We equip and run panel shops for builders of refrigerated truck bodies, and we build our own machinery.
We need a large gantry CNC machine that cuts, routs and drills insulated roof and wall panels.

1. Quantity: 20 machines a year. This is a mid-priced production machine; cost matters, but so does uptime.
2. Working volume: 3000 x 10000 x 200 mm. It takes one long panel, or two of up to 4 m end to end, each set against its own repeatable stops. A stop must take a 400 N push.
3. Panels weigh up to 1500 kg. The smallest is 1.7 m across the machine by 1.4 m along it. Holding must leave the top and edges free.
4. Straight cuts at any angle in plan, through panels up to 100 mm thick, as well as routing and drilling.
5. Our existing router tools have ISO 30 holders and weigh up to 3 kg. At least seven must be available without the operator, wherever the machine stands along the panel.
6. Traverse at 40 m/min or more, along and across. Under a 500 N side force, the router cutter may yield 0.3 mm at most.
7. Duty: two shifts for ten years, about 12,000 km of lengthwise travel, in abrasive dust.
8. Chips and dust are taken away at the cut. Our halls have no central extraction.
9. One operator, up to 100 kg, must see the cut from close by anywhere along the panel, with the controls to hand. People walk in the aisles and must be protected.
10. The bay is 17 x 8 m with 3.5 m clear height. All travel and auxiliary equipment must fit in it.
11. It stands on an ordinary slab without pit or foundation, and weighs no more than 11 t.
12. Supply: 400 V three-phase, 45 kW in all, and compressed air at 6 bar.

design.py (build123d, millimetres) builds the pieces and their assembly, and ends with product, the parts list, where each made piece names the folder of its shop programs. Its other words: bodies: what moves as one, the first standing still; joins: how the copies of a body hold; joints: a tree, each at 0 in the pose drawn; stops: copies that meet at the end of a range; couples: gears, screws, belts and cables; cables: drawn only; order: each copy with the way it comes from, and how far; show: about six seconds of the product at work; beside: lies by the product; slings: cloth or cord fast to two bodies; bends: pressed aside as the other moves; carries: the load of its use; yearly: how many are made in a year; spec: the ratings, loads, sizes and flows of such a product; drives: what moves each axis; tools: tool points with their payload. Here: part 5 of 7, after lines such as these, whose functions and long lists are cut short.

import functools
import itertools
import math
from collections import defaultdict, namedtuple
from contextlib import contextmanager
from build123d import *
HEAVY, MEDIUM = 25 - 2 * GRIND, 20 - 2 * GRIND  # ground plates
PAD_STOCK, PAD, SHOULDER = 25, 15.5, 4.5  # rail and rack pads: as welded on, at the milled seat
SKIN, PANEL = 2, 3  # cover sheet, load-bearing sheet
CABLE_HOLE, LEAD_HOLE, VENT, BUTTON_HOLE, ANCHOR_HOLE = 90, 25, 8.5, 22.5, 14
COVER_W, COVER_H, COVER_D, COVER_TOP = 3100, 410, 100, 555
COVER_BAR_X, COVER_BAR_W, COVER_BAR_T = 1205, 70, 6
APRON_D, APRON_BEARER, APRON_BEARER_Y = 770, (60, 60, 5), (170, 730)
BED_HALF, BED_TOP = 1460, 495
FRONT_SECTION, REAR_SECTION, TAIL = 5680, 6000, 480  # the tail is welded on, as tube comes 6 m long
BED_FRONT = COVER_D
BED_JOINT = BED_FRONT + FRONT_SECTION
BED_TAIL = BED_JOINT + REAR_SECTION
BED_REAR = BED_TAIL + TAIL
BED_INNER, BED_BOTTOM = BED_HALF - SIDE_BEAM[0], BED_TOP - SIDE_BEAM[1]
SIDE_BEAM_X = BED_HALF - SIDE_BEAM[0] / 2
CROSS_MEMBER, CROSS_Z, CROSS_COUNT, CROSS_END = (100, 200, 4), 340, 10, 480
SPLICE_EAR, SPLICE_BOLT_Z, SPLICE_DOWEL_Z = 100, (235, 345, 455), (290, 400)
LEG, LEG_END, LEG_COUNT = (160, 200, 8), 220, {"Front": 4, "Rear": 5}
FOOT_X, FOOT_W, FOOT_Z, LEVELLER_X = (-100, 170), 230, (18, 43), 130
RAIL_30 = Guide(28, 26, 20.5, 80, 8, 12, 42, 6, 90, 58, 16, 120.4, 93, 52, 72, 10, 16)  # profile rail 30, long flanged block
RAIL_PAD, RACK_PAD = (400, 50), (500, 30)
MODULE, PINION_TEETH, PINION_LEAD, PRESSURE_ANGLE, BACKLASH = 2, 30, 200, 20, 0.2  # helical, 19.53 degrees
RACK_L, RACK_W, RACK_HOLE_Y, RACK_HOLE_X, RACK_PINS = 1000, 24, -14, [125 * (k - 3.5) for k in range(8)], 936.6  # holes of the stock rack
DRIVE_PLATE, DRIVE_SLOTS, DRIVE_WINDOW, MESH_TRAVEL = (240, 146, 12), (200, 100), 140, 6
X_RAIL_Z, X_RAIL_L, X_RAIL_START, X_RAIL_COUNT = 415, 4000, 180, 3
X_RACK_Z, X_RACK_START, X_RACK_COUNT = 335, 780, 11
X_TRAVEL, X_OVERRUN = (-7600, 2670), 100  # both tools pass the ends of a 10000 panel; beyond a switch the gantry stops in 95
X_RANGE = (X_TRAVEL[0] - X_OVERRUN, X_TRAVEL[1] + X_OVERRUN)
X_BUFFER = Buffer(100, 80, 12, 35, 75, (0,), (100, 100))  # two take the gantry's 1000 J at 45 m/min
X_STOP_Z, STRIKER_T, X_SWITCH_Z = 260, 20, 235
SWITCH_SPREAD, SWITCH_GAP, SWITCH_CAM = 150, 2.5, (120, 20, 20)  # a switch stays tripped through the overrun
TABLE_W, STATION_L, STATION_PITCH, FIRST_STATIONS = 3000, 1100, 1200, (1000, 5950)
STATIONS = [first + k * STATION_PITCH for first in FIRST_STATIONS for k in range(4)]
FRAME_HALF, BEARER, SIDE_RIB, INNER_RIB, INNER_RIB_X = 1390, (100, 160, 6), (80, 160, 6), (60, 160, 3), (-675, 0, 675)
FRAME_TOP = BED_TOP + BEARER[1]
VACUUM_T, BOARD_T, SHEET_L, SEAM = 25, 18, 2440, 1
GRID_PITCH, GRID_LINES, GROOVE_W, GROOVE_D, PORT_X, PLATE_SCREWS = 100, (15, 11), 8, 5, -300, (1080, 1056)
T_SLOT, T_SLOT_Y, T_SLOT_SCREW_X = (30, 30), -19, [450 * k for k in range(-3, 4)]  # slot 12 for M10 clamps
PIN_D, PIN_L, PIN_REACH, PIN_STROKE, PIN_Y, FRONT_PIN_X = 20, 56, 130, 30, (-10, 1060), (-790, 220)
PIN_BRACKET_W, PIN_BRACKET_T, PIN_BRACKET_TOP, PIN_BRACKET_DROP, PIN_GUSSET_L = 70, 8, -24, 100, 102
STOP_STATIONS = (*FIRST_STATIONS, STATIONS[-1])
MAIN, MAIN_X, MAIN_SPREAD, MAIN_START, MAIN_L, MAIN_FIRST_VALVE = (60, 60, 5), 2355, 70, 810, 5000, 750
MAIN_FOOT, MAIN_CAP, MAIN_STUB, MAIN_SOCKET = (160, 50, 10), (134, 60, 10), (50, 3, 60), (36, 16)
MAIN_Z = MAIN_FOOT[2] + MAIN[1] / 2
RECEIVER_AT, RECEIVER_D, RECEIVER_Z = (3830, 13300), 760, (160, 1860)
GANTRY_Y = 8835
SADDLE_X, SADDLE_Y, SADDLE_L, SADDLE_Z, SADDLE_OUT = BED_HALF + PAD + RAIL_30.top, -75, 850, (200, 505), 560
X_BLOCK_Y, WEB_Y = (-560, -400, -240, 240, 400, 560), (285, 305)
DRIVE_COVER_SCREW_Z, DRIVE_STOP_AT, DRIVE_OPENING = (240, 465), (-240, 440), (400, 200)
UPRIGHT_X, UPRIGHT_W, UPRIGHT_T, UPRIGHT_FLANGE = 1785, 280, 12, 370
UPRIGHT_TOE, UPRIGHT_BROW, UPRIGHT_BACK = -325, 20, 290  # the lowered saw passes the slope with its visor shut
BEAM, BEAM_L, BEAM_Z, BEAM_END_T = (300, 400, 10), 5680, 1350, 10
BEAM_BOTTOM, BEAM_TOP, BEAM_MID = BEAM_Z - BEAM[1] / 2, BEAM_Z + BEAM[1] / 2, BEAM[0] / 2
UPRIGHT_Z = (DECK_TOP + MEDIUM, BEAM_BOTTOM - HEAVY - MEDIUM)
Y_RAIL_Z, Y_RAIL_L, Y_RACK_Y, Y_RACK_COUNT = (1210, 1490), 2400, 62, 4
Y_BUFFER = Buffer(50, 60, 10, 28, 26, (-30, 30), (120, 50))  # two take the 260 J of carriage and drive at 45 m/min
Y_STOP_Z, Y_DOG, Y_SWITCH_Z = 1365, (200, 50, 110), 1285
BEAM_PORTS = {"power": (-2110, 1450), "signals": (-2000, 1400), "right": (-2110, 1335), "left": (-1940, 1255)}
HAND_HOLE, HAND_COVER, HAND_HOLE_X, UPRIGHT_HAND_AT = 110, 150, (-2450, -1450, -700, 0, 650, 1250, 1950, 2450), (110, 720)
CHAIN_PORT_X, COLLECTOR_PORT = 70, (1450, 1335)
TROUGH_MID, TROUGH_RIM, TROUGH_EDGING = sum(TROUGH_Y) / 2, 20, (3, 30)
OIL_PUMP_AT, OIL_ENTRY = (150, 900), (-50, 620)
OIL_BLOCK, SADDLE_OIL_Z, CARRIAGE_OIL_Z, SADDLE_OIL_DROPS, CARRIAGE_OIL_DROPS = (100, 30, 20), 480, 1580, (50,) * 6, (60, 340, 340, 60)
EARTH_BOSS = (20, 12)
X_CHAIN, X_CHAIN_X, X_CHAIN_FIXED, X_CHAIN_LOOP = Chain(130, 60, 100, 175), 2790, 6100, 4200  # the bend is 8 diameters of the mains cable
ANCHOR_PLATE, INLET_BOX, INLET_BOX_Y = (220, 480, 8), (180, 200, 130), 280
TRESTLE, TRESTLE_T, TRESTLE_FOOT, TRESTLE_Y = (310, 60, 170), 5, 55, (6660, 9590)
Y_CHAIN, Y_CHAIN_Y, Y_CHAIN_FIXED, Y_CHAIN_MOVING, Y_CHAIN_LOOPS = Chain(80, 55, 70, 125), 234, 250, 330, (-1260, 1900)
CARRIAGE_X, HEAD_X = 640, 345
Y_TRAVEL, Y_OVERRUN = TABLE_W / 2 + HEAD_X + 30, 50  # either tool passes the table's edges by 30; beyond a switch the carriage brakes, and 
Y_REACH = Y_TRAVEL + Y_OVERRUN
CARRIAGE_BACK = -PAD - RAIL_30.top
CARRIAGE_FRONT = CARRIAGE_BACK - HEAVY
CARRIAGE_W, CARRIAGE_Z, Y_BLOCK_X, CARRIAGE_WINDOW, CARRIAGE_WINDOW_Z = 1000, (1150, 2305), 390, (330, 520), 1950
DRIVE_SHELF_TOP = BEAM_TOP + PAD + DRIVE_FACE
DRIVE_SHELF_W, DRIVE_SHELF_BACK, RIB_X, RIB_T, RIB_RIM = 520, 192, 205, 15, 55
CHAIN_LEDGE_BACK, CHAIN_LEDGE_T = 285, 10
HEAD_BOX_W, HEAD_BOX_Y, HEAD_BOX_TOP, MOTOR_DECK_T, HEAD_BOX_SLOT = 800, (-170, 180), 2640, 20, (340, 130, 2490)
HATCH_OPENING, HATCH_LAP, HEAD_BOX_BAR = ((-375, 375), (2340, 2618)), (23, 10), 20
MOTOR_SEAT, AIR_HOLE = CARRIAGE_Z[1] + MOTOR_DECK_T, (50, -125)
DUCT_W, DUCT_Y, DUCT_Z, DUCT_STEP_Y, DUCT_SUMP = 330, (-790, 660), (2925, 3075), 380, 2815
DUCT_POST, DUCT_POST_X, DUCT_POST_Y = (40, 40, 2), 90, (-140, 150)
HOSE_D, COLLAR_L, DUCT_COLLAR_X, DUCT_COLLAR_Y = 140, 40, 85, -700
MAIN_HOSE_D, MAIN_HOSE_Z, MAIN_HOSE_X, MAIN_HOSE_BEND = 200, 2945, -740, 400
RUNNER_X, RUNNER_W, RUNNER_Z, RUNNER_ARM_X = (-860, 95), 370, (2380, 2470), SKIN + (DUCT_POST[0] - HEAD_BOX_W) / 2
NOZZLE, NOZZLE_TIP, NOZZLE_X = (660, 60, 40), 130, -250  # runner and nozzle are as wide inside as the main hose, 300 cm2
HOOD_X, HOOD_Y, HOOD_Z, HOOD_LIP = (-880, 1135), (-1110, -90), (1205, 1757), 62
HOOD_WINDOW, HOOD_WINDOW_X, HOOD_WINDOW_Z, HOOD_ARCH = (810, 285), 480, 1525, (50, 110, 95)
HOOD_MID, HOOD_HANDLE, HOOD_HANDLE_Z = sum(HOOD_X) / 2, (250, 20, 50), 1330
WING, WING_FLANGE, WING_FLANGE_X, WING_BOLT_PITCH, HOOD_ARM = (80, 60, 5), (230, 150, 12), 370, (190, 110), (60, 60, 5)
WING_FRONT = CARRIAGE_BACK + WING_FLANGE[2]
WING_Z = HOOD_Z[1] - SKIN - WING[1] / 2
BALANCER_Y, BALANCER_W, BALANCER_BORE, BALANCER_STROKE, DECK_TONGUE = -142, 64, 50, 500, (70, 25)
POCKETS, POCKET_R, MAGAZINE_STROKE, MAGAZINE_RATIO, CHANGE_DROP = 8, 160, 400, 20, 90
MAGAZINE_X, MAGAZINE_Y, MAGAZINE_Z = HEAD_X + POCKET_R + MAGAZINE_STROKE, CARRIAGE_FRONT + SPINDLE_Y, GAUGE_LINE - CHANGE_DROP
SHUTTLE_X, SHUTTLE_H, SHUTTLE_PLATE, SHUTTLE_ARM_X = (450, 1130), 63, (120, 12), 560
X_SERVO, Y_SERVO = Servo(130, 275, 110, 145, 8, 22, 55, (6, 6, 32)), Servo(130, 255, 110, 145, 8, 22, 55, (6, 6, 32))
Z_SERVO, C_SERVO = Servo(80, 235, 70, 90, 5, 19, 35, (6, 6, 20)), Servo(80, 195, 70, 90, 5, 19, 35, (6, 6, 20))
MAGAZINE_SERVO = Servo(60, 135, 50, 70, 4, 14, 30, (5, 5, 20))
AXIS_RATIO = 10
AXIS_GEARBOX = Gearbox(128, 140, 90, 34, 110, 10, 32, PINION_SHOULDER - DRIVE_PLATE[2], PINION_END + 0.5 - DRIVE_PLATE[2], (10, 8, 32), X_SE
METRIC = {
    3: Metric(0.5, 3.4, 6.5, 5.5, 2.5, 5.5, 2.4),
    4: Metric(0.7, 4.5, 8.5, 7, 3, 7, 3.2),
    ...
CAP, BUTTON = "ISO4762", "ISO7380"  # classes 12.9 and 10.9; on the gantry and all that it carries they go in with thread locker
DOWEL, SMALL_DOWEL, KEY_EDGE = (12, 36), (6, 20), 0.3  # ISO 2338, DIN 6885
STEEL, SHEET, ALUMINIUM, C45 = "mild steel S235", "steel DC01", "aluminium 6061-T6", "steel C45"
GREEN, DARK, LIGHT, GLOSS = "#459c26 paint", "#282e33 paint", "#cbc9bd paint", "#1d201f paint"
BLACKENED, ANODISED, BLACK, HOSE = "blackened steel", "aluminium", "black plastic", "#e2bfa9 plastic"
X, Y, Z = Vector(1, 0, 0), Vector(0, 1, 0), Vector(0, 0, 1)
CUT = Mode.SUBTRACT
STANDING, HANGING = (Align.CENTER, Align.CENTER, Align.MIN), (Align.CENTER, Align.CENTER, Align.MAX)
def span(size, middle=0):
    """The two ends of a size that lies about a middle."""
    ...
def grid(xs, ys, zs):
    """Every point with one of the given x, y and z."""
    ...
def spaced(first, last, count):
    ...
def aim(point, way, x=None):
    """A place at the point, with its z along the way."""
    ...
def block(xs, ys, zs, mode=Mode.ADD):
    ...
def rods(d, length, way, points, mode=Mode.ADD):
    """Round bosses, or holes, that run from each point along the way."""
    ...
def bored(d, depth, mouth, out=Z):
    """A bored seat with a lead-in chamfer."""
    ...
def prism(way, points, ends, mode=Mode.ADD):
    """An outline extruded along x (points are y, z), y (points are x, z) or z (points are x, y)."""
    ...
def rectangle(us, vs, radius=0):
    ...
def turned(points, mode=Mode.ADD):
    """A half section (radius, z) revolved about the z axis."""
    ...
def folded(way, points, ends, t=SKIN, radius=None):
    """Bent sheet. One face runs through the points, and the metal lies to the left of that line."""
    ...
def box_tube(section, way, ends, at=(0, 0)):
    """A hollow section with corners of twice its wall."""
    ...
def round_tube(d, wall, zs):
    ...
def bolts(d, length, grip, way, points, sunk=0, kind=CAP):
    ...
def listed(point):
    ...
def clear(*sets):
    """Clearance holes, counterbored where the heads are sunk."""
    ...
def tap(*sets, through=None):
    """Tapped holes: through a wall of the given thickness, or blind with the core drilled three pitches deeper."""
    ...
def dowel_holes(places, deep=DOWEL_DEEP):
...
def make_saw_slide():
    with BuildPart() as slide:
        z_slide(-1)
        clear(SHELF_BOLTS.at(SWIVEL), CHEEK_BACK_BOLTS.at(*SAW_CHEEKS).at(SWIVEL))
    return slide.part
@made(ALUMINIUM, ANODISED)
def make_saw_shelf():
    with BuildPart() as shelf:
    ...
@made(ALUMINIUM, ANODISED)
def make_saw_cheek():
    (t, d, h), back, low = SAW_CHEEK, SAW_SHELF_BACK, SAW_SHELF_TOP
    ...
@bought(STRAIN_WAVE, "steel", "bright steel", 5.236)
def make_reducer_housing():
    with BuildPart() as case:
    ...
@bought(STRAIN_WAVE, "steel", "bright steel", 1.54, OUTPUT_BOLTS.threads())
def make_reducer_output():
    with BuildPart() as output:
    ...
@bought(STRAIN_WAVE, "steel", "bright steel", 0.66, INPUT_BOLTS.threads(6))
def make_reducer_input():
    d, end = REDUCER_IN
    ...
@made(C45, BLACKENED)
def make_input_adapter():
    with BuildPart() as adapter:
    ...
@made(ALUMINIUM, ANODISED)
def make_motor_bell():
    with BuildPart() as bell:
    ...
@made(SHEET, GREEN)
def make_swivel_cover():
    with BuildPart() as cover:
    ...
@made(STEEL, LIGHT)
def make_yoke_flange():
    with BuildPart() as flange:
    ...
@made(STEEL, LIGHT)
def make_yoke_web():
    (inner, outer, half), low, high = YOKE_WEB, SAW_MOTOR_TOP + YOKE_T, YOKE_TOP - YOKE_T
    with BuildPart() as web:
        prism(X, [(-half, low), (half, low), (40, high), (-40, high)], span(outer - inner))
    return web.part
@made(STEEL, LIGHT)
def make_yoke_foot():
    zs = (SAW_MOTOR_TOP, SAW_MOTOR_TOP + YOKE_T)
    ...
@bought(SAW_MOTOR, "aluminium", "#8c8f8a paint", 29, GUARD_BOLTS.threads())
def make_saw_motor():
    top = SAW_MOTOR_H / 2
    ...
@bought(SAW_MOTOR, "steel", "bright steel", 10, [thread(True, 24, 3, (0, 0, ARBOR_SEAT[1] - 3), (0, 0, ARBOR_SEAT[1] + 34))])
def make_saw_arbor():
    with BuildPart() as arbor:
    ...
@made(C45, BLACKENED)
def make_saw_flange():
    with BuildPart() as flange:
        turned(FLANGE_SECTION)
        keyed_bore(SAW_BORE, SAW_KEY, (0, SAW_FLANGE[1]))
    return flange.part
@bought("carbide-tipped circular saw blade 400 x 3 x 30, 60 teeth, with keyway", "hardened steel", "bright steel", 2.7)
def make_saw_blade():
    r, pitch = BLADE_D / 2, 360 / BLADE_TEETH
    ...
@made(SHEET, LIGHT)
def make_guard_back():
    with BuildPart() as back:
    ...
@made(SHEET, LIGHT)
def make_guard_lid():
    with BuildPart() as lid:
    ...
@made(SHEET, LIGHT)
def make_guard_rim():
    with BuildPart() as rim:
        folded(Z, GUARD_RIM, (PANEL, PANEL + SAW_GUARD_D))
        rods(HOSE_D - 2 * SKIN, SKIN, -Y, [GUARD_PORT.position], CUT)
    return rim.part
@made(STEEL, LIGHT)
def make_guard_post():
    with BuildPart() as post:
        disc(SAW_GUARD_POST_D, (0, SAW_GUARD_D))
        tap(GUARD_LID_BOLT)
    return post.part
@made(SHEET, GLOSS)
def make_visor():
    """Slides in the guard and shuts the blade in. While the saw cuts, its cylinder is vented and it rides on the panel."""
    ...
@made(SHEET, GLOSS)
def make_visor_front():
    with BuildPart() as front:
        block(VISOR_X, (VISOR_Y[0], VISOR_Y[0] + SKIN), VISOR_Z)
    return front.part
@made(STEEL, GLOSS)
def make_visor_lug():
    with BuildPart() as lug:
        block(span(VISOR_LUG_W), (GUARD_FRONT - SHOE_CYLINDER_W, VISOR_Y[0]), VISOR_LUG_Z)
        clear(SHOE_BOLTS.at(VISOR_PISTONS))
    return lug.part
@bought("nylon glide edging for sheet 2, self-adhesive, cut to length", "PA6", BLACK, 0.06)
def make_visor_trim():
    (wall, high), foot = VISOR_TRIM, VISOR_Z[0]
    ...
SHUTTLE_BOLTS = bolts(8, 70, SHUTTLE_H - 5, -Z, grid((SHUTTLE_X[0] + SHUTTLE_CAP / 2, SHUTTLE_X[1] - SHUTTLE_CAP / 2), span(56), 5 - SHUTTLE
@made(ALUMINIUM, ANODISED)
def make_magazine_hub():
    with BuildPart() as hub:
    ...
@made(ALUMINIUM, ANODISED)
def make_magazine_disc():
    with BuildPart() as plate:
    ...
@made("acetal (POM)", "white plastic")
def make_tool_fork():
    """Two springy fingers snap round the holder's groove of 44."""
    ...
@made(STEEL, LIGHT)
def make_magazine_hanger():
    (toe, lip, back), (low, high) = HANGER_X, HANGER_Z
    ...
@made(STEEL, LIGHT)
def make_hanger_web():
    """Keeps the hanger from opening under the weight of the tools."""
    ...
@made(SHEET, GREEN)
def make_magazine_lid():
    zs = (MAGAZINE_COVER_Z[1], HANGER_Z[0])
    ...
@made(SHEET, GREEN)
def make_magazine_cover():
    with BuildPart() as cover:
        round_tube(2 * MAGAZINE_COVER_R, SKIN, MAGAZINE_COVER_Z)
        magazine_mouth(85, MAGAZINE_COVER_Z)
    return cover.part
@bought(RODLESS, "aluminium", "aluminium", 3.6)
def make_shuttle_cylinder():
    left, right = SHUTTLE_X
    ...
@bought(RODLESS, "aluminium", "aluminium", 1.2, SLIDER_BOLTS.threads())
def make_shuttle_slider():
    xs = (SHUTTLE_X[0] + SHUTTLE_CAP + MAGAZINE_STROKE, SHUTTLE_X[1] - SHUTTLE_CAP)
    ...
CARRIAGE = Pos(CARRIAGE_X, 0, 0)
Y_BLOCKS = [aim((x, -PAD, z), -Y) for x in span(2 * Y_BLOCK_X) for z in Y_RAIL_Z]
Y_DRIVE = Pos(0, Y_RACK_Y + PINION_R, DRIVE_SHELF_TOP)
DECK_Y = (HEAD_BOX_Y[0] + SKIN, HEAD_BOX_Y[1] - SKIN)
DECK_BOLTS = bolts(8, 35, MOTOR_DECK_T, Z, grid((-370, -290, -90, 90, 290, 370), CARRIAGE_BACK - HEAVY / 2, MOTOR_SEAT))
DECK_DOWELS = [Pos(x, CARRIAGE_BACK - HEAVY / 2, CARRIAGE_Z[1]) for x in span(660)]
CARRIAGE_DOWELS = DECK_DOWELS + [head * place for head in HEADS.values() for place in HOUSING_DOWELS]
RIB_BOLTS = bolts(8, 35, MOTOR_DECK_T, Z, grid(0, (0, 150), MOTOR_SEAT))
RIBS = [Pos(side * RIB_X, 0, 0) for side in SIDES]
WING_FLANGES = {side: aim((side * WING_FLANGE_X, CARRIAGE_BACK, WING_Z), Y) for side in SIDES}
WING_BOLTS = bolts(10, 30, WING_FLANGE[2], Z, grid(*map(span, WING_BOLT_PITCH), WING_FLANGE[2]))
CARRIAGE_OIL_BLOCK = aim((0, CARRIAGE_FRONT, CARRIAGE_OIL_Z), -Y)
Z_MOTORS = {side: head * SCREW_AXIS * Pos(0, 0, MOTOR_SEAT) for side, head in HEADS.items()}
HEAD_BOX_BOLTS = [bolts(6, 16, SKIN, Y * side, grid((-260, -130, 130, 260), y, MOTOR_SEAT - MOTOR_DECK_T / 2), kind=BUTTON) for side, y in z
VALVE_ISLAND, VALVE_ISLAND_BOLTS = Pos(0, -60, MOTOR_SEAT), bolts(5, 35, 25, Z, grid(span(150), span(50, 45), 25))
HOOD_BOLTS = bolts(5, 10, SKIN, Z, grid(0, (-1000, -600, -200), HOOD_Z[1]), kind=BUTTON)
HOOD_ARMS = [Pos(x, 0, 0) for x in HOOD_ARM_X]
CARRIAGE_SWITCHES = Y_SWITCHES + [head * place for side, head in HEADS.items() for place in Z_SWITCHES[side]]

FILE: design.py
@made(STEEL, LIGHT, threads=switch_threads(CARRIAGE_SWITCHES))
def make_carriage_plate():
    ys = (CARRIAGE_FRONT, CARRIAGE_BACK)
    with BuildPart() as plate:
        prism(Y, rectangle(span(CARRIAGE_W), CARRIAGE_Z, 10), ys)
        prism(Y, rectangle(span(CARRIAGE_WINDOW[0]), span(CARRIAGE_WINDOW[1], CARRIAGE_WINDOW_Z), 50), ys, CUT)
        clear(WIDE_BLOCK_BOLTS.at(*Y_BLOCKS))
        switch_holes(CARRIAGE_SWITCHES)
        oil_holes(CARRIAGE_OIL_BLOCK, CARRIAGE_OIL_DROPS)
        tap(DECK_BOLTS, OIL_BLOCK_BOLTS.at(CARRIAGE_OIL_BLOCK))
        for side, head in HEADS.items():
            tap(Z_RAIL_BOLTS.at(*Z_RAILS).at(head), Z_CHAIN_BOLTS[side][0].at(head), bellows_bolts(side)[1].seen_from(CARRIAGE))
            tap(FIXED_BOLTS.at(head), FLOATING_BOLTS.at(head), WING_BOLTS.at(WING_FLANGES[side]), through=HEAVY)
        dowel_holes(CARRIAGE_DOWELS)
    return plate.part


@made(STEEL, LIGHT)
def make_drive_shelf():
    with BuildPart() as shelf:
        block(span(DRIVE_SHELF_W), (CARRIAGE_BACK, DRIVE_SHELF_BACK), (DRIVE_SHELF_TOP - HEAVY, DRIVE_SHELF_TOP))
        rods(DRIVE_WINDOW, HEAVY, -Z, [Y_DRIVE.position], CUT)
        tap(DRIVE_BOLTS.at(Y_DRIVE), through=HEAVY)
    return shelf.part


@made(STEEL, LIGHT)
def make_carriage_rib():
    front, back, low, high = CARRIAGE_BACK, DECK_Y[1], DRIVE_SHELF_TOP, CARRIAGE_Z[1]
    with BuildPart() as rib:
        block(span(RIB_T), (front, back), (low, high))
        prism(X, rectangle((front + RIB_RIM, back - RIB_RIM), (low + RIB_RIM, high - RIB_RIM), 30), span(RIB_T), CUT)
        tap(RIB_BOLTS)
    return rib.part


@made(STEEL, LIGHT)
def make_chain_ledge():
    top = Y_CHAIN_ENDS[1][1].position.Z
    with BuildPart() as ledge:
        prism(Z, rectangle(span(2 * Y_CHAIN_MOVING), (DECK_Y[1], CHAIN_LEDGE_BACK), 5), (top - CHAIN_LEDGE_T, top))
        tap(*(ends[1].seen_from(CARRIAGE) for ends in Y_CHAIN_BOLTS.values()), through=CHAIN_LEDGE_T)
    return ledge.part


@made(STEEL, LIGHT)
def make_carriage_dog():
    with BuildPart() as dog:
        Box(*Y_DOG, align=(Align.CENTER, Align.MIN, Align.CENTER))
    return dog.part


@made(ALUMINIUM, ANODISED)
def make_motor_deck():
    zs, rod_y, slot = (CARRIAGE_Z[1], MOTOR_SEAT), CARRIAGE_FRONT + BALANCER_Y, METRIC[ROD_SIZE[0]].hole
    (first, *corners), (left, right), tip = rectangle(span(HEAD_BOX_W - 2 * SKIN - 1), DECK_Y, 5), span(DECK_TONGUE[0], -HEAD_X), rod_y - DECK_TONGUE[1]
    with BuildPart() as deck:
        prism(Z, [first, (left, DECK_Y[0], 5), (left, tip, 10), (right, tip, 10), (right, DECK_Y[0], 5), *corners], zs)
        with BuildSketch(Plane.XY.offset(zs[0])), Locations((-HEAD_X, tip)):  # fork for the balance cylinder's rod
            SlotCenterToCenter(2 * DECK_TONGUE[1], slot, rotation=90)
        extrude(amount=MOTOR_DECK_T, mode=CUT)
        dowel_holes(DECK_DOWELS, MOTOR_DECK_T)
        for motor in Z_MOTORS.values():
            bored(Z_SERVO.pilot, MOTOR_DECK_T, motor.position)
        rods(AIR_HOLE[0], MOTOR_DECK_T, -Z, [(0, AIR_HOLE[1], MOTOR_SEAT)], CUT)
        clear(DECK_BOLTS, RIB_BOLTS.at(*RIBS))
        tap(servo_bolts(Z_SERVO).at(*Z_MOTORS.values()), VALVE_ISLAND_BOLTS.at(VALVE_ISLAND), through=MOTOR_DECK_T)
        tap(*HEAD_BOX_BOLTS)
    return deck.part


@bought("valve island with six 5/2 air valves and sensor inputs, field bus, 24 V 12 W", "aluminium", "aluminium", 1.4)
def make_valve_island():
    with BuildPart() as island:
        block(span(164), (0, 90), (0, 25))
        with Locations((0, 45, 25)), GridLocations(22, 0, 6, 1):
            Box(20, 100, 45, align=STANDING)
        clear(VALVE_ISLAND_BOLTS)
    return island.part


@made(STEEL, GREEN)
def make_wing_flange():
    w, h, t = WING_FLANGE
    with BuildPart() as flange:
        prism(Z, rectangle(span(w), span(h), 8), (0, t))
        clear(WING_BOLTS)
    return flange.part


def wing(side):
    with BuildPart() as tube:
        box_tube(WING, X, (side * (WING_FLANGE_X - WING_FLANGE[0] / 2), HOOD_X[side > 0] - side * SKIN), (WING_FRONT + WING[0] / 2, WING_Z))
    return tube.part


@made(STEEL, GREEN)
def make_left_wing():
    return wing(-1)


@made(STEEL, GREEN)
def make_right_wing():
    return wing(1)


def wing_arm(front, *screws):
    with BuildPart() as tube:
        box_tube(HOOD_ARM, Y, (front, WING_FRONT), (0, WING_Z))
        tap(*screws, through=HOOD_ARM[2])
    return tube.part


@made(STEEL, GREEN)
def make_hood_arm():
    return wing_arm(HOOD_Y[0] + 10, HOOD_BOLTS)


@made(STEEL, GREEN)
def make_shuttle_arm():
    return wing_arm(MAGAZINE_Y - SHUTTLE_PLATE[0] / 2)


@made(STEEL, GREEN)
def make_shuttle_plate():
    w, t = SHUTTLE_PLATE
    with BuildPart() as plate:
        block(SHUTTLE_X, span(w), (0, t))
        tap(SHUTTLE_BOLTS, through=t)
    return plate.part


HOOD_PANES = [aim((HOOD_MID + side * HOOD_WINDOW_X, HOOD_Y[0] + SKIN, HOOD_WINDOW_Z), Y) for side in SIDES]
HOOD_PANE_BOLTS = pane_bolts(HOOD_WINDOW, 3, SKIN)
HANDLE_AT, HANDLE_BOLTS = aim((HOOD_MID, HOOD_Y[0], HOOD_HANDLE_Z), -Y), bolts(6, 12, SKIN, -Z, grid(span(HOOD_HANDLE[0]), 0, -SKIN), kind=BUTTON)


@made(SHEET, GREEN)
def make_hood():
    (left, right), (front, back), (low, high), (foot, shoulder, rise) = HOOD_X, HOOD_Y, HOOD_Z, HOOD_ARCH
    with BuildPart() as hood:
        folded(Z, [(left, back), (left, front), (right, front), (right, back)], (low, high - 2.5 * SKIN))
        folded(X, [(front + HOOD_LIP, high), (front, high), (front, low)], (left + 2.5 * SKIN, right - 2.5 * SKIN))
        folded(Y, [(left + HOOD_LIP, high), (left, high), (left, low)], (front + HOOD_LIP + SEAM, back))
        folded(Y, [(right, low), (right, high), (right - HOOD_LIP, high)], (front + HOOD_LIP + SEAM, back))
        prism(Y, [(left + foot, low), (right - foot, low), (right - shoulder, low + rise, 40), (left + shoulder, low + rise, 40)], (front, front + SKIN), CUT)
        with BuildSketch(*HOOD_PANES):
            RectangleRounded(*HOOD_WINDOW, 30)
        extrude(amount=-SKIN, mode=CUT)
        clear(HOOD_BOLTS.at(*HOOD_ARMS), HOOD_PANE_BOLTS.at(*HOOD_PANES), HANDLE_BOLTS.at(HANDLE_AT))
    return hood.part


@bought("bow handle, 250 between its M6 threads", "aluminium", "black paint", 0.3, HANDLE_BOLTS.threads())
def make_hood_handle():
    pitch, t, high = HOOD_HANDLE
    (left, right), under = span(pitch - t), high - t
    with BuildPart() as handle:
        folded(Y, [(left, 0), (left, under), (right, under), (right, 0)], span(t), t, t / 2)
        tap(HANDLE_BOLTS)
    return handle.part


@made("PC", "clear")
def make_hood_pane():
    return pane(HOOD_WINDOW, HOOD_PANE_BOLTS)


# ================================================================ head box, dust duct and the runner on the suction trough

RUNNER_BOLTS = bolts(5, 8, DUCT_POST[2], Z, grid(RUNNER_ARM_X, spaced(*span(RUNNER_W - 60, TROUGH_MID), 3), RUNNER_Z[1] + DUCT_POST[2]), DUCT_POST[1])
MAIN_COLLARS = [aim((-DUCT_W / 2, TROUGH_MID, MAIN_HOSE_Z), -X), Pos(MAIN_HOSE_X, TROUGH_MID, RUNNER_Z[1])]
HATCH_BOLTS = bolts(5, 8, SKIN, -Y, grid(span(2 * HATCH_OPENING[0][1] + HATCH_LAP[0]), HEAD_BOX_Y[0] - SKIN, span(220, sum(HATCH_OPENING[1]) / 2)), kind=BUTTON)
MAIN_COLLAR_L, CUFF_GAP, HOSE_WALL, HOSE_RIB = 60, 15, 5, (4, 18, 25)  # ribs: height, width, count


@made(SHEET, LIGHT)
def make_head_box():
    (left, right), low = span(HEAD_BOX_W), CARRIAGE_Z[1]
    with BuildPart() as box:
        folded(Y, [(right, low), (right, HEAD_BOX_TOP), (left, HEAD_BOX_TOP), (left, low)], DECK_Y)
    return box.part


def head_box_wall(rear):
    prism(Y, rectangle(span(HEAD_BOX_W), (CARRIAGE_Z[1], HEAD_BOX_TOP), 2 * SKIN), (HEAD_BOX_Y[rear], DECK_Y[rear]))
    clear(HEAD_BOX_BOLTS[rear])


@made(SHEET, LIGHT)
def make_head_box_front():
    with BuildPart() as wall:
        head_box_wall(False)
        prism(Y, rectangle(*HATCH_OPENING, 10), HEAD_BOX_Y, CUT)
        block(span(DECK_TONGUE[0] + 12, -HEAD_X), HEAD_BOX_Y, (CARRIAGE_Z[1], MOTOR_SEAT + SEAM), CUT)
        clinch_holes(HATCH_BOLTS)
    return wall.part


@made(SHEET, LIGHT)
def make_head_box_hatch():
    """The Z motors and the valve island come out through it."""
    with BuildPart() as hatch:
        prism(Y, rectangle(*((low - lap, high + lap) for (low, high), lap in zip(HATCH_OPENING, HATCH_LAP)), 5), (HEAD_BOX_Y[0] - SKIN, HEAD_BOX_Y[0]))
        clear(HATCH_BOLTS)
    return hatch.part


@made(STEEL, LIGHT)
def make_head_box_bar():
    top = HEAD_BOX_TOP - SKIN
    with BuildPart() as bar:
        block(span(HEAD_BOX_W - 4 * SKIN), (DECK_Y[0], DECK_Y[0] + HEAD_BOX_BAR), (top - HEAD_BOX_BAR, top))
    return bar.part


@made(SHEET, LIGHT)
def make_head_box_back():
    w, h, z = HEAD_BOX_SLOT
    with BuildPart() as wall:
        head_box_wall(True)
        prism(Y, rectangle(span(w), span(h, z), 20), HEAD_BOX_Y, CUT)
        block((-HEAD_BOX_W, RUNNER_ARM_X + DUCT_POST[0] / 2 + 0.5), HEAD_BOX_Y, (RUNNER_Z[1] - 0.5, RUNNER_Z[1] + DUCT_POST[1] + 0.5), CUT)
    return wall.part


@bought("rubber edge grommet strip for sheet 2, cut to length", "rubber EPDM", "black rubber", 0.03)
def make_slot_grommet():
    w, h, _ = HEAD_BOX_SLOT
    with BuildPart() as strip:
        for more, ys, mode in ((0, (-SKIN, 0), Mode.ADD), (4, (0, 3), Mode.ADD), (-3, (-SKIN, 3), CUT)):
            prism(Z, rectangle(span(w + 2 * more), span(h + 2 * more), 20 + more), ys, mode)
    return strip.part


@made(STEEL, LIGHT)
def make_duct_post():
    with BuildPart() as post:
        box_tube(DUCT_POST, Z, (HEAD_BOX_TOP, DUCT_Z[0]))
        rods(VENT, DUCT_POST[2], -Y, [(0, DUCT_POST[1] / 2, HEAD_BOX_TOP + 40)], CUT)
    return post.part


@made(SHEET, LIGHT)
def make_duct_shell():
    left, right = span(DUCT_W)
    with BuildPart() as shell:
        folded(Y, [(right, DUCT_SUMP), (right, DUCT_Z[1]), (left, DUCT_Z[1]), (left, DUCT_SUMP)], DUCT_Y)
        block((left, right), (DUCT_Y[0], DUCT_STEP_Y), (DUCT_SUMP, DUCT_Z[0]), CUT)
        rods(MAIN_HOSE_D - 2 * SKIN, SKIN, X, [MAIN_COLLARS[0].position], CUT)
    return shell.part


DUCT_COLLARS = [aim((side * DUCT_COLLAR_X, DUCT_COLLAR_Y, DUCT_Z[0]), -Z) for side in SIDES]


@made(SHEET, LIGHT)
def make_duct_floor():
    (front, back), low, high = DUCT_Y, DUCT_Z[0], DUCT_Z[1] - 2 * SKIN
    with BuildPart() as floor:
        folded(X, [(front, high), (front, low), (DUCT_STEP_Y, low), (DUCT_STEP_Y, DUCT_SUMP), (back, DUCT_SUMP), (back, high)], span(DUCT_W - 2 * SKIN))
        rods(HOSE_D - 2 * SKIN, SKIN, Z, [collar.position for collar in DUCT_COLLARS], CUT)
    return floor.part


@made(STEEL, LIGHT)
def make_main_collar():
    with BuildPart() as collar:
        round_tube(MAIN_HOSE_D, SKIN, (0, MAIN_COLLAR_L))
    return collar.part


@bought("wire-reinforced PU dust hose 200, cut to length", "TPU", HOSE, 1.4)
def make_main_hose():
    start, end, cuff = (-DUCT_W / 2 - CUFF_GAP, 0, MAIN_HOSE_Z), (MAIN_HOSE_X, 0, RUNNER_Z[1] + CUFF_GAP), MAIN_COLLAR_L - CUFF_GAP
    with BuildLine() as path:
        FilletPolyline(start, (MAIN_HOSE_X, 0, MAIN_HOSE_Z), end, radius=MAIN_HOSE_BEND)
    line = path.wire()
    (high, wide, count), bore = HOSE_RIB, MAIN_HOSE_D + 0.1
    places = spaced(*span(1 - (2 * cuff + wide + 2) / line.length, 0.5), count)
    ribs = [aim(line @ u, line % u, Y) for u in places]
    ends = [line @ 0, *((rib * Pos(0, 0, z)).position for rib in ribs for z in span(wide / 2)), line @ 1]
    with BuildPart() as hose:
        with Locations(*ribs):
            Cylinder(bore / 2 + HOSE_WALL + high, wide)
            Cylinder(bore / 2 - 2, wide, mode=CUT)
        for a, b in zip(ends[::2], ends[1::2]):
            with BuildSketch(aim(a, (b - a).normalized(), Y)):
                Circle(bore / 2 + HOSE_WALL)
                Circle(bore / 2, mode=CUT)
            extrude(amount=(b - a).length)
    return hose.part


@bought("worm-drive hose clip 200 to 220, stainless", "stainless steel", "stainless steel", 0.06)
def make_hose_clip():
    r = MAIN_HOSE_D / 2 + HOSE_WALL + 0.08
    with BuildPart() as clip:
        round_tube(2 * r + 2, 1, span(12))
        block(span(26), (r + 0.2, r + 12), span(14))
    return clip.part


@bought("end cuff of PU stretch hose 140, with its worm-drive hose clip", "TPU", HOSE, 0.12)
def make_hose_cuff():
    r = HOSE_D / 2
    with BuildPart() as cuff:
        turned([(r, 10), (r + 3, 10), (r + 3, 19), (r + 4, 19), (r + 4, 31), (r + 3, 31), (r + 3, COLLAR_L), (r, COLLAR_L)])
        block(span(26), (-r - 14, -r - 2), (18, 32))
    return cuff.part


@made(STEEL, LIGHT)
def make_runner_arm():
    with BuildPart() as arm:
        box_tube(DUCT_POST, Y, (0, TROUGH_MID + RUNNER_W / 2), (RUNNER_ARM_X, RUNNER_Z[1] + DUCT_POST[1] / 2))
        clear(RUNNER_BOLTS)
    return arm.part


@made(SHEET, LIGHT)
def make_runner_shell():
    (front, back), (low, high) = span(RUNNER_W, TROUGH_MID), RUNNER_Z
    with BuildPart() as shell:
        folded(X, [(back, low), (back, high), (front, high), (front, low)], RUNNER_X)
        rods(MAIN_HOSE_D - 2 * SKIN, SKIN, -Z, [MAIN_COLLARS[1].position], CUT)
        clinch_holes(RUNNER_BOLTS)
    return shell.part


NOZZLE_AT = Pos(NOZZLE_X, TROUGH_MID, RUNNER_Z[0])
NOZZLE_SIDE = [(end * (NOZZLE[0] / 2 - back), NOZZLE[1] / 2 - SKIN if back else SEAM / 2) for end, back in ((-1, 0), (-1, NOZZLE_TIP), (1, NOZZLE_TIP), (1, 0))]


@made(SHEET, LIGHT)
def make_runner_floor():
    (left, right), low, high = RUNNER_X, RUNNER_Z[0], RUNNER_Z[1] - 2 * SKIN
    with BuildPart() as floor:
        folded(Y, [(left, high), (left, low), (right, low), (right, high)], span(RUNNER_W - 2 * SKIN, TROUGH_MID))
        prism(Z, [(NOZZLE_X + side * x, TROUGH_MID + side * y) for side in SIDES for x, y in NOZZLE_SIDE], (low, low + SKIN), CUT)
    return floor.part


@made(SHEET, LIGHT)
def make_nozzle_half():
    """Two make a boat, whose points part the trough's lips."""
    with BuildPart() as nozzle:
        folded(Z, NOZZLE_SIDE, (-NOZZLE[2], 0))
    return nozzle.part


# ================================================================ fitting: each call places copies, joins them and adds its step to the order of assembly

PLACES, BODIES, JOINS, ORDER = defaultdict(list), defaultdict(list), [], []
JOINTS, COUPLES, DRIVES, STOPS, SLINGS = [], [], [], [], []
BENCH = {"body": "bed", "frame": Location(), "steps": ORDER}
HERE, FLIP = Location(), Rot(180, 0, 0)


@contextmanager
def working(**where):
    before = dict(BENCH)
    BENCH.update(where)
    yield
    BENCH.update(before)


def at(place=HERE, body=None):
    return working(frame=BENCH["frame"] * place, body=body or BENCH["body"])


def spot(*point):
    return listed((BENCH["frame"] * Pos(*point)).position)


def heading(way):
    return listed((BENCH["frame"] * Pos(way)).position - BENCH["frame"].position)


def put(copies, way):
    """The way is the move, or the moves, from a copy's place outward."""
    moves = {"path": [heading(move) for move in way]} if isinstance(way, list) else {"from": heading(way.normalized()), "travel": way.length}
    BENCH["steps"].append({"put": list(copies), **moves})


@contextmanager
def group(name, way):
    """What is built aside first."""
    steps = []
    with working(steps=steps):
        yield
    ORDER.append({"group": name, "steps": steps})
    put(["@" + name], way)


@contextmanager
def unit(way):
    """The parts of one bought unit."""
    steps = []
    with working(steps=steps):
        yield
    put([copy for step in steps for copy in step["put"]], way)


def fit(name, *places, way=Z * 100, body=None, **joins):
    copies = []
    for place in places or [HERE]:
        PLACES[name].append(BENCH["frame"] * place)
        copies.append(f"{name}-{len(PLACES[name])}")
    BODIES[body or BENCH["body"]] += copies
    JOINS.extend([copy, other, kind] for kind, others in joins.items() for copy in copies for other in others)
    put(copies, way)
    return copies

def screw(*sets, room=2):
    for b in sets:
        name = f"{'Cap' if b.kind == CAP else 'Button'} screw M{b.d}x{b.length}"
        PIECES[name] = {"bought": f"{b.kind} M{b.d}x{b.length}"}
        by_way = defaultdict(list)
        for seat in b.seats:
            by_way[tuple(listed(seat.z_axis.direction))].append(seat)
        for way, seats in by_way.items():
            fit(name, *seats, way=Vector(way) * (b.length + b.sunk + room))


def clinch(sheet, *sets, t=SKIN):
    """Clinch nuts, pressed in from behind the sheet."""
    for b in sets:
        fit("Clinch nut" if b.d == 5 else "Small clinch nut", *(seat * Pos(0, 0, -b.grip - t) * FLIP for seat in b.seats), way=b.seats[0].z_axis.direction * -10, press=sheet)


def dowels(places, seat):
    """Pressed half into the seat."""
    fit("Small dowel", *(place * Pos(0, 0, -SMALL_DOWEL[1] / 2) for place in places), way=places[0].z_axis.direction * 2 * SMALL_DOWEL[1], press=seat)


def dowel_racks(places, pads):
    for place, pad in zip(places, pads):
        dowels([place], [pad])


def line_hole(name, wall, place, travel=20):
    fit(f"{name} grommet", place, way=place.z_axis.direction * travel, press=wall)


EARTHS = {}


def earth_boss(name, wall, place):
    EARTHS[name] = BENCH["body"], BENCH["frame"] * place * Pos(0, 0, EARTH_BOSS[1])
    fit("Earth boss", place * Pos(0, 0, EARTH_BOSS[1]), way=place.z_axis.direction * 30, weld=wall)


def earth_lug(name):
    with working(body=EARTHS[name][0], frame=EARTHS[name][1]):
        fit("Earth lug", way=Z * 20)
        screw(EARTH_BOLT)


def joint(name, kind, on, point, axis, limits=None, **more):
    """A joint moves the body of its own name."""
    JOINTS.append({"name": name, "type": kind, "on": on, "moves": name, "at": spot(*point), "axis": heading(axis), **({"range": list(limits)} if limits else {}), **more})


def drive(name, by, rated, peak, speed, **more):
    DRIVES.append({"joint": name, "by": by, "rated": rated, "peak": peak, "speed": speed, **more})


def couple(follows, leader, ratio, between):
    COUPLES.append({"follows": follows, "drive": leader, "ratio": ratio, "between": between, "unit": True})


def stops(name, limits, moving, fixed):
    STOPS.extend({"joint": name, "at": end, "between": [*moving, other]} for end, other in zip(limits, fixed))


def air_slide(name, axis, limits, barrel, piston, newtons, speed):
    joint(name, "slide", BENCH["body"], (0, 0, 0), axis, limits)
    stops(name, limits, piston, barrel * 2)
    drive(name, barrel + piston, newtons, newtons, speed)


def stop_station(place):
    with at(place):
        with unit(Z * 150):
            fit("Stop station")
            fit("Stop station head")
        screw(STATION_BOLTS)


# ---------------------------------------------------------------- fittings of a table station

PINS, BOARDS = [], []


def equip_station(y):
    lead = y in FIRST_STATIONS
    with at(Pos(0, y, FRAME_TOP)):
        for place in SIDE_PINS + FRONT_PINS if lead else SIDE_PINS[1:]:
            PINS.append(f"pin {len(PINS) + 1}")
            with at(place):
                with group(PINS[-1], Z * 150):
                    fit("Pin gusset", way=Z * -100, weld=fit("Pin bracket"))
                screw(PIN_BRACKET_BOLTS)
                with at(PIN_CYLINDER):
                    with unit(Z * -100):
                        air_slide(PINS[-1], Z, (0, PIN_STROKE), fit("Pin cylinder"), fit("Pin piston", body=PINS[-1]), 480, 200)
                    fit("Locating pin", Pos(0, 0, 7), way=Z * 30, body=PINS[-1])
                    fit("Pin guide", PIN_GUIDE)
                    screw(PIN_CYLINDER_BOLTS)
        for place in SIDE_VALVES if lead else SIDE_VALVES[1:]:
            with at(place):
                fit("Air valve", way=Y * -200)
                screw(VALVE_BOLTS)
                fit("Valve cover", way=Y * -200)
                screw(VALVE_COVER_BOLTS)
        if lead:
            fit("Support post", *POST_PLACES)
            screw(POST_BOLTS.at(*POST_PLACES))
            fit("Support pad", *PAD_PLACES)
            screw(PAD_BOLTS.at(*POST_PLACES))
            with at(CORNER_COVER_AT), group(f"corner cover at {y}", Z * 150):
                fit("Corner cover", way=Y * -100, weld=fit("Corner plate"))
            screw(CORNER_BOLTS.at(CORNER_COVER_AT))
        if y in STOP_STATIONS:
            for place in BED_STOPS.values():
                stop_station(place)
        if y == STATIONS[-1]:
            with at(SETTER_BRACKET):
                with group("tool setter", Z * 150):
                    fit("Pin gusset", way=Z * -100, weld=fit("Pin bracket"))
                    with at(Pos(PIN_REACH, 0, PIN_BRACKET_TOP)):
                        fit("Tool setter")
                        screw(SETTER_BOLTS)
                screw(PIN_BRACKET_BOLTS)
        fit("T slot strip", Pos(0, T_SLOT_Y, 0))
        screw(T_SLOT_BOLTS.at(Pos(0, T_SLOT_Y, 0)))
        plates = fit("Vacuum plate", *PLATES)
        screw(PLATE_BOLTS.at(*PLATES))
        fit("Hose tail", *(plate * Pos(PORT_X, 0, 0) for plate in PLATES), way=Z * -30)
        for place, plate in zip(PEGS, plates):
            fit("Board peg", place, way=Z * 40, glue=[plate])
        BOARDS.extend(fit("Wide board", Pos(-TABLE_W / 2, 0, VACUUM_T), rests=plates))
        fit("Narrow board", Pos(SHEET_L - TABLE_W / 2, 0, VACUUM_T), glue=BOARDS[-1:])  # an open seam would vent the grooves


# ---------------------------------------------------------------- bed sections with their station frames, MAG welded
# Bed, beam, saddles, uprights and carriage are stress-relieved before their seats are milled or ground; that step is not listed

X_ENDS = [GANTRY_Y + SADDLE_Y + reach for reach in X_RANGE]  # middle of the saddles
X_STOPS = {end: [aim((side * BED_HALF, middle + end * (SADDLE_L / 2 + STRIKER_T + X_BUFFER.high), X_STOP_Z), Y * -end, Z * -end * side) for side in SIDES] for end, middle in zip(SIDES, X_ENDS)}
FEET, RACK_SEATS = [], defaultdict(list)


def pad_row(first, length, pitch, between):
    """Middles of those pads under a rail or rack that lie between two ends."""
    return [y for y in range(first + pitch // 2, first + length, pitch) if between[0] < y < between[1]]


for end, (section, (start, finish)) in zip(SIDES, SECTIONS.items()):
    with group(f"{section.lower()} bed section", Y * end * 300):
        beams = fit(f"{section} side beam", *(on_side(side, BED_HALF, (start + finish) / 2, BED_TOP) for side in SIDES))
        fit("Cross member", *(Pos(0, y, CROSS_Z) for y in spaced(start + CROSS_END, finish - CROSS_END, CROSS_COUNT)), way=Z * 300, weld=beams)
        for side, beam in zip(SIDES, beams):
            fit("Splice plate", on_side(side, BED_HALF, BED_JOINT + end * MEDIUM / 2), way=Y * -end * 50, weld=[beam])
            last = [beam]
            if section == "Rear":
                last = fit("Tail beam", on_side(side, BED_HALF, BED_REAR - MEDIUM - TAIL / 2, BED_TOP), way=Y * 50, weld=last)
            fit("Bed end plate", on_side(side, BED_HALF, (BED_FRONT, BED_REAR)[end > 0] - end * MEDIUM / 2), way=Y * end * 50, weld=last)
            for y in spaced(start + LEG_END, (BED_JOINT, BED_REAR)[end > 0] - LEG_END, LEG_COUNT[section]):
                FEET.append(on_side(side, SIDE_BEAM_X, y))
                fit("Foot plate", FEET[-1], way=X * side * 300, weld=fit("Leg", FEET[-1], way=X * side * 300, weld=[beam] if y < BED_TAIL else last))
            for y in pad_row(X_RAIL_START, X_RAIL_COUNT * X_RAIL_L, RAIL_PAD[0], (start, (BED_JOINT, BED_REAR)[end > 0])):
                fit("Rail pad", on_flank(side, y, X_RAIL_Z, Y * side), way=X * side * 100, weld=[beam] if y < BED_TAIL else last)
            pads = [on_flank(side, y, X_RACK_Z, Y * -side) for y in pad_row(X_RACK_START, X_RACK_COUNT * RACK_L, RACK_PAD[0], (start, finish))]
            RACK_SEATS[side] += fit("Rack pad", *pads, way=X * side * 100, weld=[beam])
            fit("X stop", X_STOPS[end][side > 0], way=X * side * 100, weld=last)
            flag_y = X_ENDS[end > 0] + end * (SWITCH_SPREAD + SWITCH_CAM[0] / 2 - X_OVERRUN)
            fit("Switch flag", aim((side * BED_HALF, flag_y, X_SWITCH_Z), X * side), way=X * side * 100, weld=[beam])
        if section == "Front":
            fit("Apron bearer", *(Pos(0, y, 0) for y in APRON_BEARER_Y), weld=beams)
        else:
            earth_boss("bed", beams[1:], aim((BED_HALF - 50, X_CHAIN_FIXED + INLET_BOX_Y + 40, BED_BOTTOM), -Z))
        stations = [y for y in STATIONS if start < y < finish]
        for y in stations:
            with at(Pos(0, y, FRAME_TOP)):
                bearers = fit("Lead bearer" if y in FIRST_STATIONS else "Front bearer", weld=beams) + fit("Rear bearer", weld=beams)
                ribs = ("Lead rib", "Right lead rib") if y in FIRST_STATIONS else ("Last left rib", "Last right rib") if y == STATIONS[-1] else ("Left rib", "Right rib")
                for rib, beam in zip(ribs, beams):
                    fit(rib, way=Z * 200, weld=[*bearers, beam])
                fit("Inner rib", *(Pos(x, 0, 0) for x in INNER_RIB_X), way=Z * 200, weld=bearers)
        feet = [foot * Pos(LEVELLER_X, 0, 0) for foot in FEET[-2 * LEG_COUNT[section]:]]
        fit("Levelling foot", *feet, way=Z * -90)
        fit("Large nut", *(foot * Pos(0, 0, FOOT_Z[1]) for foot in feet), way=Z * 60)
        for y in stations:
            equip_station(y)

SPLICES = [Pos(side * (BED_HALF + SPLICE_X) - SPLICE_X, BED_JOINT, 0) for side in SIDES]
for splice, plate in zip(SPLICES, ("Splice plate-1", "Splice plate-2")):
    fit("Dowel", *(splice * aim((SPLICE_X, -DOWEL[1] / 2, z), Y) for z in SPLICE_DOWEL_Z), way=Y * -50, press=[plate])
screw(SPLICE_BOLTS.at(*SPLICES))
fit("Splice nut", *(seat * Pos(0, 0, -SPLICE_BOLTS.grip) * FLIP for seat in SPLICE_BOLTS.at(*SPLICES).seats), way=Y * 50)
X_BUFFERS = {end: fit("X buffer", *(place * Pos(0, X_BUFFER.out, 0) for place in places), way=Y * -end * 50) for end, places in X_STOPS.items()}

X_RACKS = {}
for side in SIDES:
    rails, racks = [on_flank(side, y, X_RAIL_Z) for y in X_RAIL_Y], [on_flank(side, y, X_RACK_Z, Y * -side) for y in X_RACK_Y]
    for place in rails:
        fit("X rail", place, way=X * side * 120)
    X_RACKS[side] = [fit("Rack", place, way=X * side * 120) for place in racks]
    screw(X_RAIL_BOLTS.at(*rails), RACK_BOLTS.at(*racks))
    dowel_racks([rack * place for rack in racks for place in RACK_DOWELS[::-side]], RACK_SEATS[side])
    for section, (start, finish) in SECTIONS.items():
        strips = [on_side(side, BED_HALF, y, BED_TOP) for y in strip_places(finish - start, (start + finish) / 2)]
        fit(f"{section} rail strip", *strips, way=X * side * 200)
        screw(STRIP_BOLTS.at(*strips))
    with at(on_side(side, BED_HALF, BED_TAIL + TAIL / 2, BED_TOP)):
        fit("Tail rail strip", way=X * 200)
        screw(TAIL_STRIP_BOLTS)
earth_lug("bed")
with at(AIR_SERVICE):
    fit("Air service unit")
    screw(AIR_SERVICE_BOLTS)

COVER_BARS = [Pos(side * COVER_BAR_X, BED_FRONT, 0) for side in SIDES]
with group("end cover", Y * -150):
    cover = fit("End cover")
    clinch(cover, GAUGE_BOLTS.at(*GAUGES))
    fit("Cover bar", *COVER_BARS, way=Y * 50, weld=cover + fit("Cover sill", Pos(0, 0, COVER_TOP - COVER_H), way=Z * -50, weld=cover))
    for place in GAUGES:
        with at(place), unit(Z * 80):
            case = fit("Gauge case")
            fit("Gauge dial", crimp=case)
            fit("Gauge hand", press=case)
    screw(GAUGE_BOLTS.at(*GAUGES))
screw(COVER_BOLTS.at(*COVER_BARS))
with group("apron", Z * 50):
    clinch(fit("Apron"), AIR_COCK_BOLTS.at(AIR_COCKS), t=PANEL)
screw(APRON_BOLTS.at(*(Pos(0, y, 0) for y in APRON_BEARER_Y)))
with at(AIR_COCKS):
    with unit(Z * 150):
        fit("Air cock handle", *(Pos(0, y, 0) for y in span(120)), press=fit("Air distributor"))
    screw(AIR_COCK_BOLTS)

# ---------------------------------------------------------------- on the floor

ON_BED = len(BODIES["bed"])
with at(Pos(MAIN_X, MAIN_START, MAIN_Z)), group("vacuum mains", Z * 300):
    feet = fit("Main foot", *(Pos(0, y, -MAIN_Z) for y in spaced(200, 2 * MAIN_L - 200, 6)))
    MAINS = [[Pos(side * MAIN_SPREAD / 2, (k + 0.5) * MAIN_L, 0) * Rot(0, 0, 90 + 90 * side) for side in SIDES] for k in range(2)]
    front = fit("Vacuum main", *MAINS[0], weld=feet[:3])
    rear = [fit("Vacuum main", place, weld=[tube, *feet[3:]])[0] for place, tube in zip(MAINS[1], front)]
    fit("Main front cap", aim((0, 0, 0), -Y), way=Y * -50, weld=front)
    cap = fit("Main rear cap", aim((0, 2 * MAIN_L, 0), Y), way=Y * 50, weld=rear)
    fit("Main stub", *(aim((x, 2 * MAIN_L + MAIN_CAP[2], 0), Y) for x in span(MAIN_SPREAD)), way=Y * 50, weld=cap)
    fit("Gauge connector", *(aim((x, -MAIN_CAP[2], 0), -Y) for x in span(MAIN_SPREAD)), way=Y * -50)
    ZONE_OUTLETS, ZONES = [], [[Pos((tube * port).position) for port in MAIN_PORTS[::-side]] for pair in MAINS for side, tube in zip(SIDES, pair)]
    for places, tube in zip(ZONES, front + rear):
        fit("Main socket", *places, weld=[tube])
    for place in itertools.chain(*ZONES):
        with at(place * Pos(0, 0, MAIN_SOCKET[1])), unit(Z * 50):
            fit("Zone valve")
            fit("Zone valve handle")
            ZONE_OUTLETS.append(spot(*VALVE_OUTLET))
with at(Pos(*RECEIVER_AT, 0)), unit(Z * 300):
    fit("Vacuum receiver")
    fit("Vacuum pump")
fit("Chain trestle", *(Pos(X_CHAIN_X, y, 0) for y in TRESTLE_Y))
BESIDE = BODIES["bed"][ON_BED:]
fit("Chain anchor", ANCHOR_AT)  # floor anchors hold it and the trestles against the chain's pull; only their holes are drawn
fit("Inlet box", INLET_BOX_AT)
screw(INLET_BOX_BOLTS.at(INLET_BOX_AT))


# ---------------------------------------------------------------- drives

def servo(name, size, body, way=Z * 80):
    """A motor with its key, screwed down on z = 0."""
    with group(f"{body} motor", way):
        with unit(way):
            pair = fit(f"{name} motor") + fit(f"{name} rotor", body=body)
        fit(KEYS_BY_SIZE[size.key], key_seat(size.shaft, size.key, -size.shaft_l), way=X * 20, body=body)
    screw(servo_bolts(size))
    return pair


def geared_servo(name, box, motor, body, clocked=0):
    """Gearbox and motor on z = 0; the output shaft belongs to the body."""
    rotor = f"{body} rotor"
    with unit(Z * 100):
        fit(name)
        between = fit(f"{name} input", Rot(0, 0, clocked), body=rotor) + fit(f"{name} output", body=body)
    screw(GEARBOX_BOLTS[box])
    fit(KEYS_BY_SIZE[box.key], key_seat(box.shaft, box.key, box.end), way=X * 12, body=body)
    joint(rotor, "hinge", BENCH["body"], (0, 0, box.length), Z)
    couple(rotor, body, AXIS_RATIO if box == AXIS_GEARBOX else MAGAZINE_RATIO, between)
    with at(Pos(0, 0, box.length) * Rot(0, 0, clocked)):
        return servo(motor, box.motor, rotor)


def shaft_end(name, box):
    fit(name, Pos(0, 0, box.end - 0.5 - END_WASHER_T), way=Z * -100)
    screw(SHAFT_END_BOLTS[box])


def rack_drive(axis, name, motor, rack, newtons, clocked=0):
    """The pinion is set down beside the rack and jacked into mesh."""
    with group(f"{name} drive", [Y * 4.5, Z * 700]):
        fit("Drive plate")
        joint(name, "hinge", axis, (0, 0, 0), Z)
        with at(GEARBOX_SEAT):
            pair = geared_servo("Axis gearbox", AXIS_GEARBOX, motor, name, clocked)
        pinion = fit("Pinion", way=Z * -50, body=name)
        with at(GEARBOX_SEAT, name):
            shaft_end("Pinion washer", AXIS_GEARBOX)
    fit("Slot washer", *(seat * Pos(0, 0, -SLOT_WASHER_T) for seat in DRIVE_BOLTS.seats), way=Z * 10)
    fit("Jack nut", JACK_BOLT.seats[0] * Pos(0, 0, -JACK_BOLT.grip), way=Y * 10)
    screw(DRIVE_BOLTS, JACK_BOLT)
    couple(name, axis, -360 / PINION_LEAD * sum(heading(X)), pinion + rack)
    drive(axis, pair, newtons, 2.5 * newtons, 750, brake=True)


def limit_switches(places, reach):
    for place in places:
        with at(place):
            fit("Limit switch", Pos(0, 0, -reach), way=Z * SWITCH_L)
            fit("Switch nut", way=Z * SWITCH_L)


def stop_button(place, way=Z * -20):
    with at(place):
        fit("Stop contacts", Pos(0, 0, -SKIN), way=way)
        fit("Stop button", way=Z * 30)


def hose_collar(wall, place):
    with at(place):
        fit("Hose cuff", clamp=fit("Hose collar", weld=wall))


def bolt_pane(screws):
    screw(screws)
    fit("Pane nut", *(seat * Pos(0, 0, -screws.grip) * FLIP for seat in screws.seats), way=screws.seats[0].z_axis.direction * -15)


def hand_covers(places):
    for place in places:
        with at(place):
            fit("Hand cover", way=Z * 30)
            screw(HAND_COVER_BOLTS)


def scanner(place):
    with at(place):
        fit("Aisle scanner", way=Z * 30)
        screw(SCANNER_BOLTS)


def oil_block(place):
    with at(place):
        fit("Oil block")
        screw(OIL_BLOCK_BOLTS)


KEYS_BY_SIZE = {AXIS_GEARBOX.key: "Pinion key", X_SERVO.key: "Long key", Z_SERVO.key: "Short key", MAGAZINE_SERVO.key: "Small key"}

# ---------------------------------------------------------------- gantry; tube and plate are MAG welded, cover sheet is TIG stitched

BENCH.update(frame=GANTRY, body="gantry")
joint("gantry", "slide", "bed", (0, SADDLE_Y, X_RAIL_Z), Y, X_RANGE)

for side, hand in zip(SIDES, ("left", "right")):
    with at(SADDLES[side]):
        for place in X_BLOCKS[::side]:
            fit("Wide block", place, way=Y * side * X_RAIL_L)
        with group(f"{hand} saddle", X * 100):
            plate = fit("Saddle plate")
            webs = fit("Saddle web", Pos(0, -WEB_Y[0], 0), Pos(0, WEB_Y[1], 0), way=X * 100, weld=plate)
            deck = fit("Saddle deck", weld=plate + webs)
            fit("Saddle ledge", aim((-RAIL_30.top, 0, X_RAIL_Z), X), way=X * -100, weld=plate)
            fit("Jack block", X_DRIVE, way=X * 100, weld=plate)
            strikers = fit("Buffer striker", *STRIKERS[::side], way=X * -100, weld=plate)
            if side < 0:
                earth_boss("gantry", plate, aim((HEAVY, -130, 470), X, -Y))
        screw(WIDE_BLOCK_BOLTS.at(*X_BLOCKS))
        for end, reach, striker in zip(SIDES, X_RANGE, strikers):
            stops("gantry", [reach], [striker], [X_BUFFERS[end][side > 0]])
        oil_block(SADDLE_OIL_BLOCK)
        line_hole("Beam", deck, aim((UPRIGHT_X - SADDLE_X, side * (BEAM_MID - SADDLE_Y), SADDLE_Z[1]), -Z))
        if side < 0:
            earth_lug("gantry")
        else:
            scanner(SADDLE_SCANNER)
        limit_switches(X_SWITCHES, SWITCH_REACH)
        with at(X_DRIVE):
            rack_drive("gantry", f"{hand} pinion", "X", X_RACKS[side][(GANTRY_Y + SADDLE_Y - X_RACK_START) // RACK_L], 2100, 180)
        with group(f"{hand} drive cover", X * 100):
            fit("Drive cover")
            stop_button(aim((SADDLE_OUT, *DRIVE_STOP_AT), X))
        screw(DRIVE_COVER_BOLTS.at(*DRIVE_COVER_SEATS))
    with at(UPRIGHTS[side]):
        with group(f"{hand} upright", Z * 100):
            foot = fit("Upright foot")
            walls = fit("Upright pump side" if side < 0 else "Upright side", weld=foot)
            walls += fit("Upright conduit side" if side < 0 else "Upright side", Pos(UPRIGHT_W - UPRIGHT_T, 0, 0), weld=foot)
            fit("Upright front", UPRIGHT_FRONT_AT, way=Y * -100, weld=walls)
            fit("Upright back", Pos(0, UPRIGHT_BACK - UPRIGHT_T, UPRIGHT_Z[1]), way=Y * 100, weld=walls + foot)
            fit("Upright head", weld=walls)
        fit("Dowel", *(Pos(point) for point in FOOT_DOWELS), way=Z * 50, press=deck)
        screw(FOOT_BOLTS)
        hand_covers(UPRIGHT_HAND_HOLES[side < 0:])

Y_STOPS = [aim((side * (Y_REACH + Y_DOG[0] / 2 + Y_BUFFER.high), 0, Y_STOP_Z), X * -side, Z * -side) for side in SIDES]
with group("beam", Z * 200):
    beam = fit("Beam")
    seats = fit("Beam seat", *UPRIGHTS.values(), way=Z * -100, weld=beam)
    fit("Rail pad", *(aim((x, -PAD, z), -Y) for z in Y_RAIL_Z for x in pad_row(-Y_RAIL_L, 2 * Y_RAIL_L, RAIL_PAD[0], span(BEAM_L))), way=Y * -100, weld=beam)
    pads = pad_row(-Y_RACK_COUNT * RACK_L // 2, Y_RACK_COUNT * RACK_L, RACK_PAD[0], span(BEAM_L))
    rack_seats = fit("Rack pad", *(Pos(x, Y_RACK_Y, BEAM_TOP + PAD) for x in pads), weld=beam)
    fit("Y stop", *Y_STOPS, way=Y * -100, weld=beam)
    fit("Switch flag", *(aim((side * (Y_TRAVEL + SWITCH_SPREAD + SWITCH_CAM[0] / 2), 0, Y_SWITCH_Z), -Y) for side in SIDES), way=Y * -100, weld=beam)
    fit("Cable sleeve", *(aim((x, BEAM[0], z), Y) for x, z in BEAM_PORTS.values()), way=Y * 100, weld=beam)
    for side, place in zip(SIDES, MASTS):
        fit("Beam end", Pos(side * (BEAM_L + BEAM_END_T) / 2, 0, 0), way=X * side * 100, weld=beam)
        fit("Mast arm", place, weld=fit("Mast", place, way=Y * 100, weld=beam))
for (side, place), seat in zip(UPRIGHTS.items(), seats):
    fit("Dowel", *(place * Pos(x, y, z + MEDIUM - DOWEL[1] / 2) for x, y, z in HEAD_DOWELS), way=Z * -50, press=[seat])
    fit("Beam grommet", place * Pos(0, BEAM_MID, BEAM_BOTTOM + BEAM[2]), way=[Z * (BEAM[1] / 2 - BEAM[2]), X * side * (HAND_HOLE_X[-1] - UPRIGHT_X), Y * BEAM[0]], press=beam)
screw(HEAD_BOLTS.at(*UPRIGHTS.values()))
hand_covers(BEAM_HAND_HOLES)
for x in span(2 * CHAIN_PORT_X):
    line_hole("Beam", beam, Pos(x, Y_CHAIN_Y, BEAM_TOP))
line_hole("Lead", beam, aim((COLLECTOR_PORT[0], BEAM[0], COLLECTOR_PORT[1]), Y))
line_hole("Lead", ["Upright pump side-1"], UPRIGHTS[-1] * aim((-UPRIGHT_W / 2, *OIL_ENTRY), -X))
with at(UPRIGHTS[-1] * OIL_PUMP):
    fit("Oil pump")
    screw(OIL_PUMP_BOLTS)
Y_BUFFERS = [fit("Y buffer", *buffer_seats(Y_BUFFER).at(place).seats, way=X * -side * 50)[0] for side, place in zip(SIDES, Y_STOPS)]
racks = [Pos(x, Y_RACK_Y, BEAM_TOP + PAD) for x in Y_RACK_X]
Y_RACKS = [fit("Rack", place) for place in racks]
for place in Y_RAILS:
    fit("Y rail", place, way=Y * -100)
screw(Y_RAIL_BOLTS.at(*Y_RAILS), RACK_BOLTS.at(*racks))
